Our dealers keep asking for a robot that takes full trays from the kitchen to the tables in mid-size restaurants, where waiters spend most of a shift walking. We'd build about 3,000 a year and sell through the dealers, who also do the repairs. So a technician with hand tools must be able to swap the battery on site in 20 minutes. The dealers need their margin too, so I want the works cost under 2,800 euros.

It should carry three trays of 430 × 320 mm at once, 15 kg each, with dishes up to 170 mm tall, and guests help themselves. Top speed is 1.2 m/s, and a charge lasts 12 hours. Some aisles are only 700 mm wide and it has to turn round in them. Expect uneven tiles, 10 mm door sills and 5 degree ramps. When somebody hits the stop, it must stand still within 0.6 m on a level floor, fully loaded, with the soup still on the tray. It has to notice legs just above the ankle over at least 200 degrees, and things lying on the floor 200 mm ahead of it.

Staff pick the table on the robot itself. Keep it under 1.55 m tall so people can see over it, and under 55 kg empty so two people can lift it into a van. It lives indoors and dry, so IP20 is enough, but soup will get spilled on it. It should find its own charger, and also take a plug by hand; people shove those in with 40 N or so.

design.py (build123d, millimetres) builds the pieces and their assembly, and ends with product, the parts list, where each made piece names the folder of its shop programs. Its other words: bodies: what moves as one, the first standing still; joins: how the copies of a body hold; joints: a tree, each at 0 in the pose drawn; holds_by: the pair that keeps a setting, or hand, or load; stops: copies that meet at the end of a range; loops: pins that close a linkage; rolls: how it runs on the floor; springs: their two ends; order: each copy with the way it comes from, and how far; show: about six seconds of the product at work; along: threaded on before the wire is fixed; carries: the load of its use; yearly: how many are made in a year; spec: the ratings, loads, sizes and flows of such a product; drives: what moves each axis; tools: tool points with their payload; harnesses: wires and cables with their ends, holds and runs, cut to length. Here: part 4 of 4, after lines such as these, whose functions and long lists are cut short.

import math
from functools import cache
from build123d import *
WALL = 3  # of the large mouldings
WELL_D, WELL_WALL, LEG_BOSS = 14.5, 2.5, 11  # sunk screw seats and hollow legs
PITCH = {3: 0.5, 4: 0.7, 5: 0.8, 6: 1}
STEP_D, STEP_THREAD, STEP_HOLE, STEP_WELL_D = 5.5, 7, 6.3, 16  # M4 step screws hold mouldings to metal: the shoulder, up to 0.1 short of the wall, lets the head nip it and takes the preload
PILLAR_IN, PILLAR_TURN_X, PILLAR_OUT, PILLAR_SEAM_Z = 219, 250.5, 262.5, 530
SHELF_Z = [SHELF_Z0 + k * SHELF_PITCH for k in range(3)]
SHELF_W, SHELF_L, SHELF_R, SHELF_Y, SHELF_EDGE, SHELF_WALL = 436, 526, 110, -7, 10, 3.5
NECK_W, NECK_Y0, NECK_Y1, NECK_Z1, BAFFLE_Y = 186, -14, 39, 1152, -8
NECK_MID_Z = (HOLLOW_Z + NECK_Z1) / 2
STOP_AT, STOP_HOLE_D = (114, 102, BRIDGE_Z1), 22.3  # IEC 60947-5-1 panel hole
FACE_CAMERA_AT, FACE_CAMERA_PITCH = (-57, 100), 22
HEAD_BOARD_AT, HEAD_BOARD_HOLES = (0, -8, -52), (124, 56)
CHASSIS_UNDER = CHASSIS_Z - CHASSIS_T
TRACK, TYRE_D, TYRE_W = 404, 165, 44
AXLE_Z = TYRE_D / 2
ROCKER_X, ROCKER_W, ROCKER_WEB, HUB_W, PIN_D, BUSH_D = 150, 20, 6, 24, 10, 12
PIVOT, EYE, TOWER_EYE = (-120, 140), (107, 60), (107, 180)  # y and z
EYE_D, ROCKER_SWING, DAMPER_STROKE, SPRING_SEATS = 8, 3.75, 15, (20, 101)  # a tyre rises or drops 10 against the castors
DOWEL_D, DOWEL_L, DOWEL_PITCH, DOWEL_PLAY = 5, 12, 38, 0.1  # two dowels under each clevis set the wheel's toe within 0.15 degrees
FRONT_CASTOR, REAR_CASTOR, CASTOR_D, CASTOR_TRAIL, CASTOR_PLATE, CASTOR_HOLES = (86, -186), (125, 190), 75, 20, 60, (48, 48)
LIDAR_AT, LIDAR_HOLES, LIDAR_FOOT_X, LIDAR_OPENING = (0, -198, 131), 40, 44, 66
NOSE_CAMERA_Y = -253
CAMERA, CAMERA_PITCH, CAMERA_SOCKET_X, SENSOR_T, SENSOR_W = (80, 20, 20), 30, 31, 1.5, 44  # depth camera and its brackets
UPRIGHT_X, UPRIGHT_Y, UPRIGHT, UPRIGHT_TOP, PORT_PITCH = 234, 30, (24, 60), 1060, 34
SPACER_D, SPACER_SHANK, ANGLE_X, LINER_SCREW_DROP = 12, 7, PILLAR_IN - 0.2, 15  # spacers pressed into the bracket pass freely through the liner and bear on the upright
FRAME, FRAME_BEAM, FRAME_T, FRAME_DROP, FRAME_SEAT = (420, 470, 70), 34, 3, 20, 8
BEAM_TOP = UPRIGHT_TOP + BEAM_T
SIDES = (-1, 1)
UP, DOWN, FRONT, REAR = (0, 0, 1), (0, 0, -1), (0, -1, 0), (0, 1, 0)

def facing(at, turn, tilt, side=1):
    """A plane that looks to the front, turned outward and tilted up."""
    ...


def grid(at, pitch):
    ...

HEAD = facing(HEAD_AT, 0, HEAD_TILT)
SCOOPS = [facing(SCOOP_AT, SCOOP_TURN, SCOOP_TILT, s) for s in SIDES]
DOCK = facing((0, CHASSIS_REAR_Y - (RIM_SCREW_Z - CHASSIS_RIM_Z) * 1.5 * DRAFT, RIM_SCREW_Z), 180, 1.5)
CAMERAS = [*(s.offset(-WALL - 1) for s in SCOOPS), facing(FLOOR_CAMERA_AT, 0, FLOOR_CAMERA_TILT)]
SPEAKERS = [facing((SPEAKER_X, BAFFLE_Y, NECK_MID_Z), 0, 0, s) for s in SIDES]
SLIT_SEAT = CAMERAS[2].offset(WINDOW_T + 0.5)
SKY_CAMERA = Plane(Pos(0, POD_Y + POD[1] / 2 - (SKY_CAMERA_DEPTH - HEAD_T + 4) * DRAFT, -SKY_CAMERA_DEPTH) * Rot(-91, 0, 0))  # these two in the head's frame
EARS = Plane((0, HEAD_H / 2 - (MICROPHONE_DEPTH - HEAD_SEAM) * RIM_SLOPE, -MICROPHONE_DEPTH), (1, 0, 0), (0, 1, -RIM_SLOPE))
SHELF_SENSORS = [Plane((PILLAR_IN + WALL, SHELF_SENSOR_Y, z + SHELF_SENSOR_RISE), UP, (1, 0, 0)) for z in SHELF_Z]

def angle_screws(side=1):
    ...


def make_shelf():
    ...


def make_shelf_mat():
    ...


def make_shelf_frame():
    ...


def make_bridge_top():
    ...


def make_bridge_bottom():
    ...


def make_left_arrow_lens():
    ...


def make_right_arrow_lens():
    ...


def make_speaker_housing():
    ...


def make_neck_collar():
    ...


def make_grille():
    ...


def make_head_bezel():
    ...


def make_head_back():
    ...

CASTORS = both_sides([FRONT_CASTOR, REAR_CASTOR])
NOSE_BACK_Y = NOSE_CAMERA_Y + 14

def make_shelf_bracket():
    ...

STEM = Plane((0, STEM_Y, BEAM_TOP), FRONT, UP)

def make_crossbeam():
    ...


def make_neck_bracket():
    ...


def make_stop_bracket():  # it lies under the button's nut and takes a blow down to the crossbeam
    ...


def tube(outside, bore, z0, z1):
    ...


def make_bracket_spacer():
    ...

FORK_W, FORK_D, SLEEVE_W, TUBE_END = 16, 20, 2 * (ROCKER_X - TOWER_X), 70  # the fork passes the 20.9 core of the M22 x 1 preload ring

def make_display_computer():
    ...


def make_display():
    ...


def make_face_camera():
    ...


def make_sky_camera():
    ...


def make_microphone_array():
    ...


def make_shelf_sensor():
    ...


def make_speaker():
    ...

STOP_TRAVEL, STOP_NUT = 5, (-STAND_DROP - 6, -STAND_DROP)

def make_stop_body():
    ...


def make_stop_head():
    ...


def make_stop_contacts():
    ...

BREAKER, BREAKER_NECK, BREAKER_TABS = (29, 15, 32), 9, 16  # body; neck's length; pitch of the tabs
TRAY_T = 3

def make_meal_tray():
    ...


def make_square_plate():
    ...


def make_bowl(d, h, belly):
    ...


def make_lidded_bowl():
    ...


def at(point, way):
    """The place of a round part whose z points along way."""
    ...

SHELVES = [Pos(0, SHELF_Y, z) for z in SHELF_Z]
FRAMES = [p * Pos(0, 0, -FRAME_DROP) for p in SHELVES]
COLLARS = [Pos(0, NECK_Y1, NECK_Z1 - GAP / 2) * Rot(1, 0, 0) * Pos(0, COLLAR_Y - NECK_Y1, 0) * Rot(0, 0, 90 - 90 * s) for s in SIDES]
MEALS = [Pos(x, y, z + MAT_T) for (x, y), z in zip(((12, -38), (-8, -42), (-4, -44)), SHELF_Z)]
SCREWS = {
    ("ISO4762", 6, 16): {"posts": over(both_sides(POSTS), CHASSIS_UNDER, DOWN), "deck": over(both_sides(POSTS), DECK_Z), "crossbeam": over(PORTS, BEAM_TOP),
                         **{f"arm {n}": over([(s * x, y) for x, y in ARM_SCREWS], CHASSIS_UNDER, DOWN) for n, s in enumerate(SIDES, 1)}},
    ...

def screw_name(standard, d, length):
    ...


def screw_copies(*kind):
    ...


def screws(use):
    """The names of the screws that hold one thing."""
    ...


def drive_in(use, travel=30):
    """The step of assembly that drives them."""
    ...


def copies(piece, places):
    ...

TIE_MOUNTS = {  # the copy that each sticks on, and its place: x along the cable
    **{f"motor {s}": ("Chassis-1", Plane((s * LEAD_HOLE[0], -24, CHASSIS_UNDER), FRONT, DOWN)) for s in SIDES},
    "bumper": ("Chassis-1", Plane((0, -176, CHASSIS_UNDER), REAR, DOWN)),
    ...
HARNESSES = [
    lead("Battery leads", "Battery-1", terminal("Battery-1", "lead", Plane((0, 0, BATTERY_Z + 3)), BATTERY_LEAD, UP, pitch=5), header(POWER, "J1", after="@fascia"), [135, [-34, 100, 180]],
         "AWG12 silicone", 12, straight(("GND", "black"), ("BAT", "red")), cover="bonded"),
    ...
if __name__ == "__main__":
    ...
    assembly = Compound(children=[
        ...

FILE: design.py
        *copies(make_shelf_bracket(), [Plane((s * ANGLE_X, UPRIGHT_Y, z - FRAME_DROP), (-s, 0, 0), (0, -s, 0)).location for s in SIDES for z in SHELF_Z]),  # Shelf bracket
        *copies(make_bracket_spacer(), [at(p, (s, 0, 0)) for s in SIDES for p in angle_screws(s)]),  # Bracket spacer
        *copies(make_shelf_frame(), FRAMES),  # Shelf frame
        *copies(make_shelf(), SHELVES),  # Shelf
        *copies(make_shelf_mat(), SHELVES),  # Shelf mat
        *copies(make_shelf_sensor(), [p.location for p in SHELF_SENSORS]),  # Shelf sensor
        Pos(0, UPRIGHT_Y, UPRIGHT_TOP) * Rot(0, 0, 90) * make_crossbeam(),  # Crossbeam-1
        STEM.location * make_neck_bracket(),  # Neck bracket-1
        Plane((STOP_AT[0], 0, BEAM_TOP), REAR, UP).location * make_stop_bracket(),  # Stop bracket-1
        make_bridge_top(),  # Bridge top-1
        make_bridge_bottom(),  # Bridge bottom-1
        make_right_arrow_lens(),  # Right arrow lens-1
        make_left_arrow_lens(),  # Left arrow lens-1
        Pos(*STOP_AT) * make_stop_body(),  # Stop button body-1
        Pos(*STOP_AT) * make_stop_head(),  # Stop button head-1
        Pos(*STOP_AT) * tube(29, 22, *STOP_NUT),  # Stop button nut-1
        Pos(*STOP_AT) * make_stop_contacts(),  # Stop button contacts-1
        HEAD.location * SKY_CAMERA.location * make_sky_camera(),  # Ceiling camera-1
        HEAD.location * EARS.location * make_microphone_array(),  # Microphone array-1
        make_speaker_housing(),  # Speaker housing-1
        *copies(make_neck_collar(), COLLARS),  # Neck collar
        *copies(make_speaker(), [p.location for p in SPEAKERS]),  # Speaker
        facing((0, NECK_Y0, NECK_MID_Z), 0, 0).location * make_grille(),  # Grille-1
        HEAD.location * make_head_back(),  # Head back-1
        HEAD.location * make_head_bezel(),  # Head bezel-1
        HEAD.location * make_display(),  # Display-1
        HEAD.location * Pos(*FACE_CAMERA_AT) * make_face_camera(),  # Face camera-1
        HEAD.location * Pos(*HEAD_BOARD_AT) * make_display_computer(),  # Display computer-1
        *screw_copies("ISO4762", 6, 16),  # Cap screw M6x16
        *screw_copies("ISO4762", 6, 20),  # Cap screw M6x20
        *screw_copies("ISO4762", 6, 30),  # Cap screw M6x30
        *screw_copies("ISO7380", 6, 14),  # Button screw M6x14
        *screw_copies("ISO7380", 5, 16),  # Button screw M5x16
        *screw_copies("ISO7380", 6, 12),  # Button screw M6x12
        *screw_copies("ISO7380", 5, 8),  # Button screw M5x8
        *screw_copies("ISO7380", 4, 10),  # Button screw M4x10
        *screw_copies("ISO7380", 4, 8),  # Button screw M4x8
        *screw_copies("ISO7380", 3, 8),  # Button screw M3x8
        *screw_copies("ISO7380", 3, 6),  # Button screw M3x6
        *screw_copies("STEP", STEP_D, WELL_WALL),  # Step screw 5.5x2.5
        *screw_copies("STEP", STEP_D, WALL),  # Step screw 5.5x3
        *screw_copies("TAPPING", 4.2, 16),  # Tapping screw 4.2x16
        *screw_copies("TAPPING", 2.9, 13),  # Tapping screw 2.9x13
        *screw_copies("TAPPING", 2.9, 9.5),  # Tapping screw 2.9x9.5
        *screw_copies("TAPPING", 2.2, 6.5),  # Tapping screw 2.2x6.5
        *copies(make_meal_tray(), MEALS),  # Meal tray
        *copies(make_lidded_bowl(), [p * Pos(x, 45, TRAY_T) for p, x in zip(MEALS, (-8, 10, -4))]),  # Lidded bowl
        *copies(make_bowl(112, 62, 36), [p * Pos(-100, 160, TRAY_T) for p in MEALS]),  # Rice bowl
        *copies(make_bowl(74, 82, 16), [p * Pos(x, -135, TRAY_T) for p, x in zip(MEALS, (78, 96, 46))]),  # Cup
        *copies(make_bowl(92, 58, 28), [p * Pos(x, 170, TRAY_T) for p, x in zip(MEALS, (52, 36))]),  # Side dish
        *copies(make_square_plate(), [p * Pos(x, -138, TRAY_T) for p, x in zip(MEALS, (-48, -36, -66))]),  # Square plate
    ])


# ---------------------------------------------------------------- the product

WHITE, BLACK, DARK, CYAN = "white plastic", "#1c1d21 plastic", "#2e2e32 plastic", "#25d5f0 plastic"
MADE = {
    ("ABS", WHITE): ["Front shell", "Rear shell", "Front band", "Rear guard", "Left upper pillar", "Left lower pillar", "Right upper pillar", "Right lower pillar"],
    ("ABS", BLACK): ["Slot liner", "Base top", "Fascia", "Service lid", "Left pillar liner", "Right pillar liner"],
    ("ABS", DARK): ["Left wheel cover", "Right wheel cover", "Speaker housing", "Neck collar"],
    ("PC-ABS", BLACK): ["Shelf", "Head bezel", "Head back"],
    ("PC-ABS", DARK): ["Bridge top", "Bridge bottom"],
    ("PC-ABS V0", BLACK): ["Dock panel"],
    ("PC", CYAN): ["Left side lens", "Right side lens", "Left arrow lens", "Right arrow lens"],
    ("acrylic", "#08080a plastic"): ["Nose window", "Scoop window", "Slit window"],  # black to the eye, clear to infrared
    ("rubber EPDM", "black rubber"): ["Front bumper", "Rear bumper"],
    ("silicone", "#222326 plastic"): ["Shelf mat"],
    ("foam", "black rubber"): ["Battery pad"],
    ("aluminium A380", "aluminium"): ["Chassis", "Hub drum", "Hub lid"],
    ("aluminium 6061-T6", "aluminium"): ["Rocker"],
    ("aluminium A380", "black paint"): ["Shelf frame"],
    ("aluminium 6063-T6", "aluminium"): ["Upright", "Upright foot"],
    ("aluminium 6063-T6", "black anodised aluminium"): ["Shelf bracket"],
    ("steel DC01", "zinc steel"): ["Battery strap", "Lidar bracket", "Scoop camera bracket", "Floor camera bracket", "Nose camera bracket"],
    ("steel DC01", "dark grey paint"): ["Grille"],
    ("mild steel S235", "zinc steel"): ["Deck", "Crossbeam"],
    ("structural steel S355", "zinc steel"): ["Neck bracket", "Pivot clevis", "Damper tower", "Axle clamp", "Castor arm", "Stop bracket"],
    ("free-cutting steel 11SMnPb30", "zinc steel"): ["Post"],
    ("steel C45", "blackened steel"): ["Axle", "Pivot pin"],
    ("brass C360", "nickel"): ["Dock contact"],
    ("spring steel", "blackened steel"): ["Spring"],
    ("FR4", "green"): ["Power board", "Motion board", "Driver board", "Light board"],
}


def bought(name, material, finish, grams, **more):
    return {"bought": name, "material": material, "finish": finish, "grams": grams, **more}


def thread(d, start, end, male=False, pitch=None):
    return {"male": male, "d": d, "pitch": pitch or PITCH[d], "from": list(start), "to": list(end)}


def camera_threads(deep):
    return [thread(3, (s * CAMERA_PITCH / 2, 0, -deep), (s * CAMERA_PITCH / 2, 0, 7 - deep)) for s in SIDES]


def many(name, *numbers):
    return [f"{name}-{n}" for n in numbers]


def put(names, way=UP, travel=60):
    return {"put": [names] if isinstance(names, str) else names, "from": list(way), "travel": travel}


def lay_in(names):
    return {"put": names, "path": [[0, 0, 25], [0, -560, 0]]}


def group(name, first, *steps):
    return {"group": name, "steps": [{"put": [first] if isinstance(first, str) else first}, *steps]}


def stick_mounts(on):
    """The steps that stick the tie mounts onto one copy."""
    return [put(f"Tie mount-{n}", place.z_dir, 8) for n, (copy, place) in enumerate(TIE_MOUNTS.values(), 1) if copy == on]


MOTOR = "frameless outer-rotor hub motor 24 V 200 W, 27 slots, 30 poles, 6 N m, with Hall sensors"
ENCODER = "magnetic encoder ring 54 x 41 and read head, 4096 counts"
CASTOR = "robot plate castor 60 x 60 with 75 x 25 non-marking wheel, 20 trail, double ball race, 60 kg"
STRIP = "self-adhesive safety contact strip 14 x 4 with 8k2 end resistor"
DAMPER = "oil shock absorber 120 between eyes, 30 stroke, damped both ways, with spring seat and bump stop"
STOP = "latching mushroom stop switch for a 22 mm hole, two NC contacts 3 A"
SOCKET = "DC panel socket 5.5 x 2.5, M12, 30 V 8 A, with break contact"
ISOLATOR = "push-pull thermal circuit breaker 20 A, 50 V DC, M12 neck"
HANDS = [(1, -1, "right"), (2, 1, "left")]


def bearing(n):
    return [f"Bearing inner ring-{n}", f"Bearing outer ring-{n}"]


def spacers(bracket):
    return many("Bracket spacer", 2 * bracket - 1, 2 * bracket)


def bought_screw(standard, d, length):
    if standard == "STEP":
        return bought(f"low-head shoulder screw M4 x {STEP_THREAD}, shoulder {d} x {length}, with nylon patch", "steel", "blackened steel", 2,
                      threads=[thread(4, (0, 0, -length), (0, 0, -length - STEP_THREAD), True)])
    return {"bought": f"{standard} {'' if standard == 'TAPPING' else 'M'}{d}x{length}", "finish": "blackened steel"}


def drive_steps(n, s, hand):
    """One hub motor, its rocker, castor arm and shock absorber."""
    out, inward = (s, 0, 0), (-s, 0, 0)
    return [
        group(f"{hand} drum", f"Hub drum-{n}", put(bearing(2 * n), inward), put(f"Magnet ring-{n}", inward), put(f"Tyre-{n}", out)),
        group(f"{hand} lid", f"Hub lid-{n}", put(bearing(2 * n - 1), out), put(f"Encoder ring-{n}", out), put(f"Lid O-ring-{n}", out)),
        group(f"{hand} motor", f"Axle-{n}", put(f"Stator-{n}", inward, 90), put(f"Encoder head-{n}", inward), put(f"@{hand} drum", out), put(f"@{hand} lid", inward), drive_in(f"lid {n}"), put(f"Hub cap-{n}", out)),
        group(f"{hand} shock", [f"Damper tube-{n}", f"Damper rod-{n}", f"Bump stop-{n}"], put(f"Spring-{n}", DOWN, 120), put(f"Preload ring-{n}", DOWN)),
        group(f"{hand} drive", f"Rocker-{n}", put(f"Flanged bush-{2 * n - 1}", (-1, 0, 0)), put(f"Flanged bush-{2 * n}", (1, 0, 0)), put(f"@{hand} shock"),
              put(f"Eye pin-{n}", out, 30), put(f"Eye clip-{n}", DOWN, 20), put(f"@{hand} motor", DOWN), put(f"Axle clamp-{n}", DOWN), drive_in(f"clamp {n}"), put(f"Castor arm-{n}", DOWN), drive_in(f"arm {n}")),
        put(f"@{hand} drive", UP, 200), put(f"Pivot pin-{n}", inward, 42), put(many("Pin clip", 2 * n - 1, 2 * n), UP, 25),
        put(f"Upper eye bolt-{n}", out), put(f"Eye bolt nut-{n}", inward, 15),
    ]


def pillar_steps(n, s, hand):
    out, inward = (s, 0, 0), (-s, 0, 0)
    liner = [group("left liner", "Left pillar liner-1", put(many("Shelf sensor", 1, 2, 3), out)), put("@left liner", inward, 45)] if hand == "left" else [put("Right pillar liner-1", inward, 45)]
    return [*liner, drive_in(f"liner {n}"),
            *(move for k in range(3 * n - 2, 3 * n + 1) for move in (group(f"bracket {k}", f"Shelf bracket-{k}", put(spacers(k), out, 20)), put(f"@bracket {k}", inward, 20), drive_in(f"bracket {k}"))),
            put(f"{hand.title()} lower pillar-1", out), drive_in(f"lower pillar {n}", 150), put(f"{hand.title()} upper pillar-1", out), drive_in(f"upper pillar {n}", 150)]


def light_steps(name, n, lens, way):
    return group(name, lens, put(f"Light board-{n}", way, 20), drive_in(f"light {n}"))


product = {
    "name": "Meal delivery robot",
    "yearly": 3000,
    "pieces": {
        **{name: {"folder": name.lower().replace(" ", "_"), "material": material, "finish": finish} for (material, finish), names in MADE.items() for name in names},
        # M6 cap screws take 9 N m, step screws 1 and the first contact nuts 0.8. Only the M6 threads and the hub lids' screws get thread locker;
        # none of them touches a moulding. All other machine screws have a dry nylon patch, which is not drawn
        **{screw_name(*kind): bought_screw(*kind) for kind in SCREWS},
        "Clevis dowel": {"bought": f"ISO2338 {DOWEL_D}x{DOWEL_L}"},
        "Contact washer": bought("large washer ISO7093 M5, 15 x 1", "steel", "zinc steel", 1.2),
        "Lock nut": {"bought": "ISO7040 M6"},
        "Eye bolt nut": {"bought": "ISO4032 M6"},
        "Contact nut": {"bought": "ISO4032 M5"},
        "Pin clip": {"bought": "DIN6799 8"},
        "Eye clip": {"bought": "DIN6799 6"},
        "Bearing inner ring": {"bought": "BEARING 6804"},
        "Bearing outer ring": {"bought": "BEARING 6804"},
        "Flanged bush": bought("polymer flanged bush 10 x 12 x 10", "PA6", "grey plastic", 0.7),
        "Lid O-ring": bought("O-ring 118 x 1.5 NBR 70", "rubber NBR", "black rubber", 0.8),
        "Hub cap": bought("sealing end cap 28 x 4 NBR", "rubber NBR", "black rubber", 2),
        "Bracket spacer": bought("steel press-in spacer 5.5 x 12 x 3.2 with knurled shank for a 7 hole", "steel", "zinc steel", 2.8),
        "Eye pin": bought("hardened clevis pin 8 x 19 with clip groove", "steel", "zinc steel", 9),
        "Upper eye bolt": bought("shoulder screw ISO 7379 8 x 30, M6", "steel", "blackened steel", 19, threads=[thread(6, (0, 0, -SLEEVE_W), (0, 0, -SLEEVE_W - 11), True)]),
        "Damper tube": bought(DAMPER, "aluminium", "black anodised aluminium", 55, threads=[thread(22, (0, 0, 15), (0, 0, 40), True, 1)]),
        "Preload ring": bought("spring preload ring M22 x 1", "aluminium", "aluminium", 3, threads=[thread(22, (0, 0, SPRING_SEATS[0] - 4), (0, 0, SPRING_SEATS[0]), pitch=1)]),
        "Damper rod": bought(DAMPER, "steel", "chrome", 65),
        "Bump stop": bought(DAMPER, "rubber", "black rubber", 3),
        "Stator": bought(MOTOR, "electrical steel and copper", "copper", 1300),
        "Magnet ring": bought(MOTOR, "steel and NdFeB", "zinc steel", 490),
        "Encoder head": bought(ENCODER, "PA6", BLACK, 6),
        "Encoder ring": bought(ENCODER, "hard ferrite", DARK, 16),
        "Tyre": bought("solid non-marking tyre 165 x 43 for a 6.5-inch hub", "rubber", "grey rubber", 380),
        "Castor plate": bought(CASTOR, "zinc steel", "zinc steel", 153),
        "Castor fork": bought(CASTOR, "zinc steel", "zinc steel", 194),
        "Castor wheel": bought(CASTOR, "rubber", "grey", 87),
        "Battery": bought("lithium-ion battery pack 7S 25.2 V 24 Ah, 30 A, with XT60 lead, lifting loops, protection board and thermistor", "lithium-ion cells", "blue plastic", 4100),
        "Contact strip": bought(f"{STRIP}, 540 long", "rubber", "black rubber", 43),
        "Rear contact strip": bought(f"{STRIP}, 610 long", "rubber", "black rubber", 49),
        "Brake resistor": bought("aluminium-clad wirewound resistor 1.2 ohm, size HS50, with leads", "aluminium", "aluminium", 32),
        "Main switch": bought("round snap-in rocker switch 20 mm, 30 V DC 10 A", "PA6", BLACK, 6),
        "Charge socket": bought(SOCKET, "brass", "nickel", 9, threads=[thread(12, (0, 0, 0), (0, 0, -9), True, 1)]),
        "Socket nut": bought(SOCKET, "brass", "nickel", 1, threads=[thread(12, (0, 0, 0), (0, 0, 2.5), pitch=1)]),
        "Battery breaker": bought(ISOLATOR, "PA6", BLACK, 26, threads=[thread(12, (0, 0, 0), (0, 0, BREAKER_NECK), True, 1)]),
        "Breaker nut": bought(ISOLATOR, "brass", "nickel", 2, threads=[thread(12, (0, 0, 0), (0, 0, 2.5), pitch=1)]),
        "Lidar": bought("2D time-of-flight lidar, 25 m, USB 5 V 2 W", "PC", BLACK, 190, threads=[thread(3, (x, y, 0), (x, y, 7)) for x, y in grid((0, 0), (LIDAR_HOLES, LIDAR_HOLES))]),
        "Depth camera": bought("infrared depth camera 80 x 20 x 20, USB-C 5 V 2 W", "aluminium", BLACK, 55, threads=camera_threads(CAMERA[2])),
        "Nose camera": bought("infrared stereo camera 80 x 20 x 14 with USB lead, 5 V 1 W", "aluminium", BLACK, 35, threads=camera_threads(NOSE_BACK_Y - NOSE_CAMERA_Y)),
        "Ceiling camera": bought("infrared camera module, 120 degrees, USB 5 V 1 W", "ABS", BLACK, 20),
        "Dock camera": bought("infrared camera module, 90 degrees, USB 5 V 1 W", "ABS", BLACK, 20),
        "Microphone array": bought("six-microphone array with gasket, USB 5 V 0.3 W", "FR4", BLACK, 6),
        "Shelf sensor": bought("time-of-flight presence sensor, 45 degrees, 5 V 0.1 W", "ABS", BLACK, 2),
        "Face camera": bought("twin camera module, USB 5 V 0.5 W", "ABS", "#14141c plastic", 4),
        "Navigation computer": bought("fanless embedded computer 12 V 15 W", "aluminium", "black anodised aluminium", 700),
        "Display computer": bought("Android display board 12 V 6 W, with Wi-Fi and amplifier", "FR4", "green", 130),
        "Display": bought("14-inch touch display 1920 x 1080 with bonded cover glass, eDP and I2C, 5 W", "glass and steel", "#182a56 plastic", 575),
        "Speaker": bought("square-flange 40 mm speaker unit 4 ohm 3 W", "zinc steel", BLACK, 44),
        "Stop button body": bought(STOP, "PA6", "yellow plastic", 14, threads=[thread(22, (0, 0, -13), (0, 0, -0.5), True, 1.5)]),
        "Stop button head": bought(STOP, "PA6", "red plastic", 14),
        "Stop button nut": bought(STOP, "PA6", "grey plastic", 4, threads=[thread(22, *((0, 0, z) for z in STOP_NUT), pitch=1.5)]),
        "Stop button contacts": bought(STOP, "PA6", "grey plastic", 28),
        "Deck grommet": bought("rubber grommet 40 x 34 for a 5 mm panel", "rubber", "black rubber", 5),
        "Chassis grommet": bought("rubber grommet 32 x 26 for a 4 mm panel", "rubber", "black rubber", 3),
        "Tie mount": bought("self-adhesive cable tie mount 16 x 16", "PA6", WHITE, 0.5),
        "Meal tray": bought("meal tray 430 x 320", "melamine", "#0e0e10 plastic", 560, prop=True),
        "Lidded bowl": bought("lidded bowl 160, filled", "melamine", "#1d1212 plastic", 750, prop=True),
        "Rice bowl": bought("rice bowl 112", "melamine", "#566470 plastic", 110, prop=True),
        "Cup": bought("tea cup 74", "melamine", "#b9bea9 plastic", 100, prop=True),
        "Side dish": bought("side dish 92", "melamine", "#b4b6ba plastic", 80, prop=True),
        "Square plate": bought("square plate 134", "melamine", WHITE, 120, prop=True),
    },
    "bodies": {
        "frame": ["Chassis-1"],
        **{name: parts for n, s, hand in HANDS for name, parts in {
            f"{hand} rocker": [f"{p}-{n}" for p in ("Rocker", "Axle", "Axle clamp", "Stator", "Encoder head", "Castor arm", "Castor plate")] + many("Flanged bush", 2 * n - 1, 2 * n)
            + many("Bearing inner ring", 2 * n - 1, 2 * n) + screws(f"clamp {n}") + screws(f"arm {n}") + screws(f"castor {n}"),
            f"{hand} wheel": [f"{p}-{n}" for p in ("Hub drum", "Hub lid", "Hub cap", "Lid O-ring", "Magnet ring", "Encoder ring", "Tyre")] + many("Bearing outer ring", 2 * n - 1, 2 * n) + screws(f"lid {n}"),
            f"{hand} damper tube": [f"Damper tube-{n}", f"Preload ring-{n}", f"Eye pin-{n}", f"Eye clip-{n}"],
            f"{hand} damper rod": [f"Damper rod-{n}", f"Bump stop-{n}"]}.items()},
        **{f"castor {part} {n}": [f"Castor {part}-{n}"] for n in range(1, 5) for part in ("fork", "wheel")},
        "stop button": ["Stop button head-1"],
    },
    "joins": [  # glue is retaining compound in the motors, primed cyanoacrylate on rubber, and adhesive tape on the rest
        *(join for n, s, hand in HANDS for join in (
            *([f"Flanged bush-{k}", f"Rocker-{n}", "press"] for k in (2 * n - 1, 2 * n)), [f"Hub cap-{n}", f"Hub drum-{n}", "press"],
            [f"Bearing outer ring-{2 * n - 1}", f"Hub lid-{n}", "press"], [f"Bearing outer ring-{2 * n}", f"Hub drum-{n}", "press"], [f"Stator-{n}", f"Axle-{n}", "press"],
            [f"Magnet ring-{n}", f"Hub drum-{n}", "glue"], [f"Tyre-{n}", f"Hub drum-{n}", "glue"], [f"Encoder ring-{n}", f"Hub lid-{n}", "glue"], [f"Encoder head-{n}", f"Stator-{n}", "glue"],
            [f"{hand.title()} side lens-1", f"{hand.title()} wheel cover-1", "glue"], [f"{hand.title()} arrow lens-1", "Bridge top-1", "glue"], [f"Scoop window-{n}", "Fascia-1", "glue"])),
        *([piece, on, "glue"] for on, pieces in {
            "Front shell-1": ["Nose window-1", "Contact strip-1", "Front bumper-1"], "Rear shell-1": ["Rear contact strip-1", "Rear bumper-1"], "Front band-1": ["Slit window-1"], "Battery strap-1": ["Battery pad-1"],
            "Dock panel-1": ["Dock camera-1"], "Left pillar liner-1": many("Shelf sensor", 1, 2, 3), "Head back-1": ["Ceiling camera-1", "Microphone array-1"],
            "Speaker housing-1": ["Grille-1", *many("Neck collar", 1, 2)], "Head bezel-1": ["Display-1", "Face camera-1"]}.items() for piece in pieces),
        *([f"Tie mount-{n}", copy, "glue"] for n, (copy, _) in enumerate(TIE_MOUNTS.values(), 1)),
        *([spacer, f"Shelf bracket-{k}", "press"] for k in range(1, 7) for spacer in spacers(k)),
        *([dowel, "Chassis-1", "press"] for dowel in many("Clevis dowel", 1, 2, 3, 4)),
        ["Main switch-1", "Dock panel-1", "snap"],
        *([f"Side dish-{n}", f"Meal tray-{n}", "rests"] for n in (1, 2)),
        *([f"{piece}-{n}", f"{on}-{n}", "rests"] for n in (1, 2, 3) for piece, on in (
            ("Shelf mat", "Shelf"), ("Meal tray", "Shelf mat"), ("Lidded bowl", "Meal tray"), ("Rice bowl", "Meal tray"), ("Cup", "Meal tray"), ("Square plate", "Meal tray"))),
    ],
    "joints": [
        *(joint for n, s, hand in HANDS for joint in (
            {"name": f"{hand} rocker", "type": "hinge", "on": "frame", "moves": f"{hand} rocker", "at": [s * ROCKER_X, *PIVOT], "axis": [1, 0, 0], "range": [-ROCKER_SWING, ROCKER_SWING],
             "holds_by": [f"Spring-{n}", f"Damper rod-{n}"]},  # not set by hand: tyre and front castor stand on the floor, and it swings only where that is uneven
            {"name": f"{hand} wheel", "type": "hinge", "on": f"{hand} rocker", "moves": f"{hand} wheel", "at": [s * TRACK / 2, 0, AXLE_Z], "axis": [1, 0, 0]},
            {"name": f"{hand} damper eye", "type": "hinge", "on": f"{hand} rocker", "moves": f"{hand} damper tube", "at": [s * ROCKER_X, *EYE], "axis": [1, 0, 0], "range": [-1.5, 1.5]},
            {"name": f"{hand} damper", "type": "slide", "on": f"{hand} damper tube", "moves": f"{hand} damper rod", "at": [s * ROCKER_X, EYE[0], EYE[1] + TUBE_END], "axis": [0, 0, 1], "range": [-DAMPER_STROKE, DAMPER_STROKE]})),
        *(joint for n, (x, y) in enumerate(CASTORS, 1) for joint in (
            {"name": f"castor swivel {n}", "type": "hinge", "on": f"{HANDS[n - 1][2]} rocker" if y < 0 else "frame", "moves": f"castor fork {n}", "at": [x, y, CHASSIS_UNDER - 10], "axis": [0, 0, 1]},
            {"name": f"castor wheel {n}", "type": "hinge", "on": f"castor fork {n}", "moves": f"castor wheel {n}", "at": [x, y + CASTOR_TRAIL, CASTOR_D / 2], "axis": [1, 0, 0]})),
        {"name": "stop button", "type": "slide", "on": "frame", "moves": "stop button", "at": list(STOP_AT), "axis": [0, 0, -1], "range": [0, STOP_TRAVEL], "holds_by": ["Stop button body-1", "Stop button head-1"]},
    ],
    "stops": [{"joint": f"{hand} damper", "at": way * DAMPER_STROKE, "between": [f"{part}-{n}", f"Damper tube-{n}"]} for n, s, hand in HANDS for way, part in ((-1, "Bump stop"), (1, "Damper rod"))],
    "loops": [{"between": [f"{hand} damper rod", "frame"], "at": [s * ROCKER_X, *TOWER_EYE], "axis": [1, 0, 0]} for n, s, hand in HANDS],
    "springs": [{"copy": f"Spring-{n}", "from": [f"{hand} damper tube", [s * ROCKER_X, EYE[0], EYE[1] + SPRING_SEATS[0]]], "to": [f"{hand} damper rod", [s * ROCKER_X, EYE[0], EYE[1] + SPRING_SEATS[1]]]} for n, s, hand in HANDS],
    "drives": [{"joint": f"{hand} wheel", "by": [f"Stator-{n}", f"Magnet ring-{n}"], "rated": 6, "peak": 15, "speed": 835} for n, s, hand in HANDS],  # direct drive; 835 degrees a second is 1.2 m/s
    "rolls": {"along": [0, -1, 0], "wheels": [*([f"{hand} wheel", f"Tyre-{n}"] for n, s, hand in HANDS), *([f"castor wheel {n}", f"Castor wheel-{n}"] for n in range(1, 5))]},
    "tools": [{"on": f"Shelf-{n}", "at": [0, SHELF_Y, z], "payload_kg": 15} for n, z in enumerate(SHELF_Z, 1)],
    "carries": [{"on": [f"Shelf-{n}"], "newtons": 150} for n in (1, 2, 3)],
    "harnesses": HARNESSES,
    "order": [
        {"put": ["Chassis-1"]},
        put(many("Chassis grommet", 1, 2, 3)), *stick_mounts("Chassis-1"),
        put(many("Clevis dowel", 1, 2, 3, 4)), put(many("Pivot clevis", 1, 2)), drive_in("clevises"),
        put(many("Damper tower", 1, 2)), drive_in("towers"),
        *(s for hand in HANDS for s in drive_steps(*hand)),
        *(move for n in range(1, 5) for move in (put([f"Castor {part}-{n}" for part in ("plate", "fork", "wheel")], DOWN, 100), drive_in(f"castor {n}"))),
        put(many("Post", 1, 2, 3, 4)), drive_in("posts"), put("Brake resistor-1"), drive_in("resistor"),
        put(["Power board-1", "Motion board-1", *many("Driver board", 1, 2)], UP, 100), drive_in("boards"),
        group("dock panel", "Dock panel-1", put([*many("Dock contact", 1, 2), "Main switch-1", "Charge socket-1"], DOCK.z_dir),
              put([*many("Contact washer", 1, 2), "Socket nut-1", "Dock camera-1"], -DOCK.z_dir), put(many("Contact nut", 1, 2), -DOCK.z_dir), put(many("Contact nut", 3, 4), -DOCK.z_dir),
              put("Battery breaker-1", -DOCK.z_dir), put("Breaker nut-1", DOCK.z_dir)),
        put("@dock panel", DOCK.z_dir), drive_in("dock panel"),
        put("Nose camera bracket-1"), drive_in("nose feet"), put("Nose camera-1", FRONT), drive_in("nose camera"),
        group("lidar", "Lidar bracket-1", put("Lidar-1"), drive_in("lidar")), put("@lidar"), drive_in("lidar feet"),
        group("deck", "Deck-1", put(many("Deck grommet", 1, 2, 3)), put(many("Upright", 1, 2)), drive_in("uprights"), put(many("Upright foot", 1, 2)), drive_in("foot 1"), drive_in("foot 2"),
              drive_in("feet"), put(many("Lock nut", 1, 2, 3, 4), DOWN), *stick_mounts("Deck-1"), *stick_mounts("Upright-1"), *stick_mounts("Upright-2"),
              put("Slot liner-1", DOWN), drive_in("slot liner")),
        put("@deck", UP, 230), drive_in("deck"),
        put("Battery-1", UP, 200), group("strap", "Battery strap-1", put("Battery pad-1", DOWN)), put("@strap", UP, 110), drive_in("strap"),
        put("Navigation computer-1"), drive_in("computer"),
        group("front shell", "Front shell-1", put("Nose window-1", FRONT), put("Contact strip-1", FRONT), put("Front bumper-1", FRONT)), put("@front shell", FRONT, 260), drive_in("front shell"),
        group("rear shell", "Rear shell-1", put("Rear contact strip-1", REAR), put("Rear bumper-1", REAR)), put("@rear shell", REAR, 340), drive_in("rear shell"),
        *(s for n, side, hand in HANDS for s in (
            light_steps(f"{hand} side light", n, f"{hand.title()} side lens-1", (-side, 0, 0)), group(f"{hand} wheel cover", f"{hand.title()} wheel cover-1", put(f"@{hand} side light", (side, 0, 0))),
            put(f"@{hand} wheel cover", (side, 0, 0)), drive_in(f"wheel cover {n}"))),
        put("Base top-1", UP, 880), drive_in("base top"),
        put("Crossbeam-1"), drive_in("crossbeam"), *stick_mounts("Crossbeam-1"), put("Neck bracket-1"), drive_in("neck bracket"), *stick_mounts("Neck bracket-1"),
        *(light_steps(f"{hand} arrow", n + 2, f"{hand.title()} arrow lens-1", REAR) for n, s, hand in HANDS),
        group("bridge", "Bridge top-1", put("@right arrow", REAR, 30), put("@left arrow", REAR, 30), put(["Stop button body-1", "Stop button head-1"]), put("Stop bracket-1", DOWN, 140),
              put("Stop button nut-1", DOWN), put("Stop button contacts-1", DOWN)),
        put("@bridge", HEAD.y_dir, 220), drive_in("bridge top"), drive_in("stop bracket"),
        group("head", "Head back-1", {"put": ["Ceiling camera-1"], "path": [list(HEAD.y_dir * -8), list(HEAD.z_dir * 60)]}, put("Microphone array-1", -HEAD.y_dir, 20)),
        put("@head", HEAD.y_dir, 120), drive_in("head"), put("Display computer-1", HEAD.z_dir), drive_in("display computer", 80),
        group("speakers", "Speaker housing-1", put(many("Speaker", 1, 2), FRONT), drive_in("speakers")), put("@speakers", FRONT, 100), drive_in("speaker housing", 100), put("Grille-1", FRONT),
        *(put(f"Neck collar-{n}", (s, 0, 0), 80) for n, s, hand in HANDS),
        group("face", "Head bezel-1", put("Face camera-1", -HEAD.z_dir), put("Display-1", HEAD.z_dir)), put("@face", HEAD.z_dir), drive_in("bezel"),
        *(s for hand in HANDS for s in pillar_steps(*hand)),
        put("Bridge bottom-1", DOWN), drive_in("bridge bottom"),
        # what follows comes off again with the tower standing
        put("Rear guard-1", REAR, 280), drive_in("guard", 100),
        group("band", "Front band-1", put("Slit window-1", -SLIT_SEAT.z_dir, 20)), put("@band", FRONT, 320), drive_in("band"),
        *(s for n, bracket in enumerate((*many("Scoop camera bracket", 1, 2), "Floor camera bracket-1"), 1) for s in (
            group(f"camera {n}", bracket, put(f"Depth camera-{n}", CAMERAS[n - 1].z_dir), drive_in(f"camera {n}")), put(f"@camera {n}"))), drive_in("camera feet"),
        group("fascia", "Fascia-1", *(put(f"Scoop window-{n}", p.z_dir) for n, p in enumerate(SCOOPS, 1))), put("@fascia", UP, 100), drive_in("fascia", 100),
        put("Service lid-1"), drive_in("service lid"),
        *(s for n in (1, 2, 3) for s in (group(f"shelf {n}", f"Shelf frame-{n}", put(f"Shelf-{n}"), drive_in(f"shelf {n}")), lay_in([f"@shelf {n}"]), drive_in(f"frame {n}", 80), lay_in([f"Shelf mat-{n}"]))),
        lay_in(many("Meal tray", 1, 2, 3)), lay_in(many("Side dish", 1, 2)), *(lay_in(many(dish, 1, 2, 3)) for dish in ("Rice bowl", "Lidded bowl", "Cup", "Square plate")),
    ],
    "show": [
        {"light": True, "seconds": 0.5},
        {"move": {"roll": 1000}, "seconds": 2.5},
        {"light": True, "seconds": 0.7},
        {"move": {"roll": 900, **{f"castor swivel {n}": 180 for n in range(1, 5)}}, "seconds": 0.8},
        {"move": {"roll": 0}, "seconds": 2},
    ],
    "spec": {"size": [2 * PILLAR_OUT, 558, 1375], "grams": 46000, "volts": 25.2, "watts": 50, "run_hours": 12, "ip": 20,
             "loads": [{"on": "Charge socket-1", "newtons": 40, "way": list(FRONT)}]},  # pushing the charger's plug in
}
product["pieces"]["Rear guard"]["inside"] = "grey plastic"
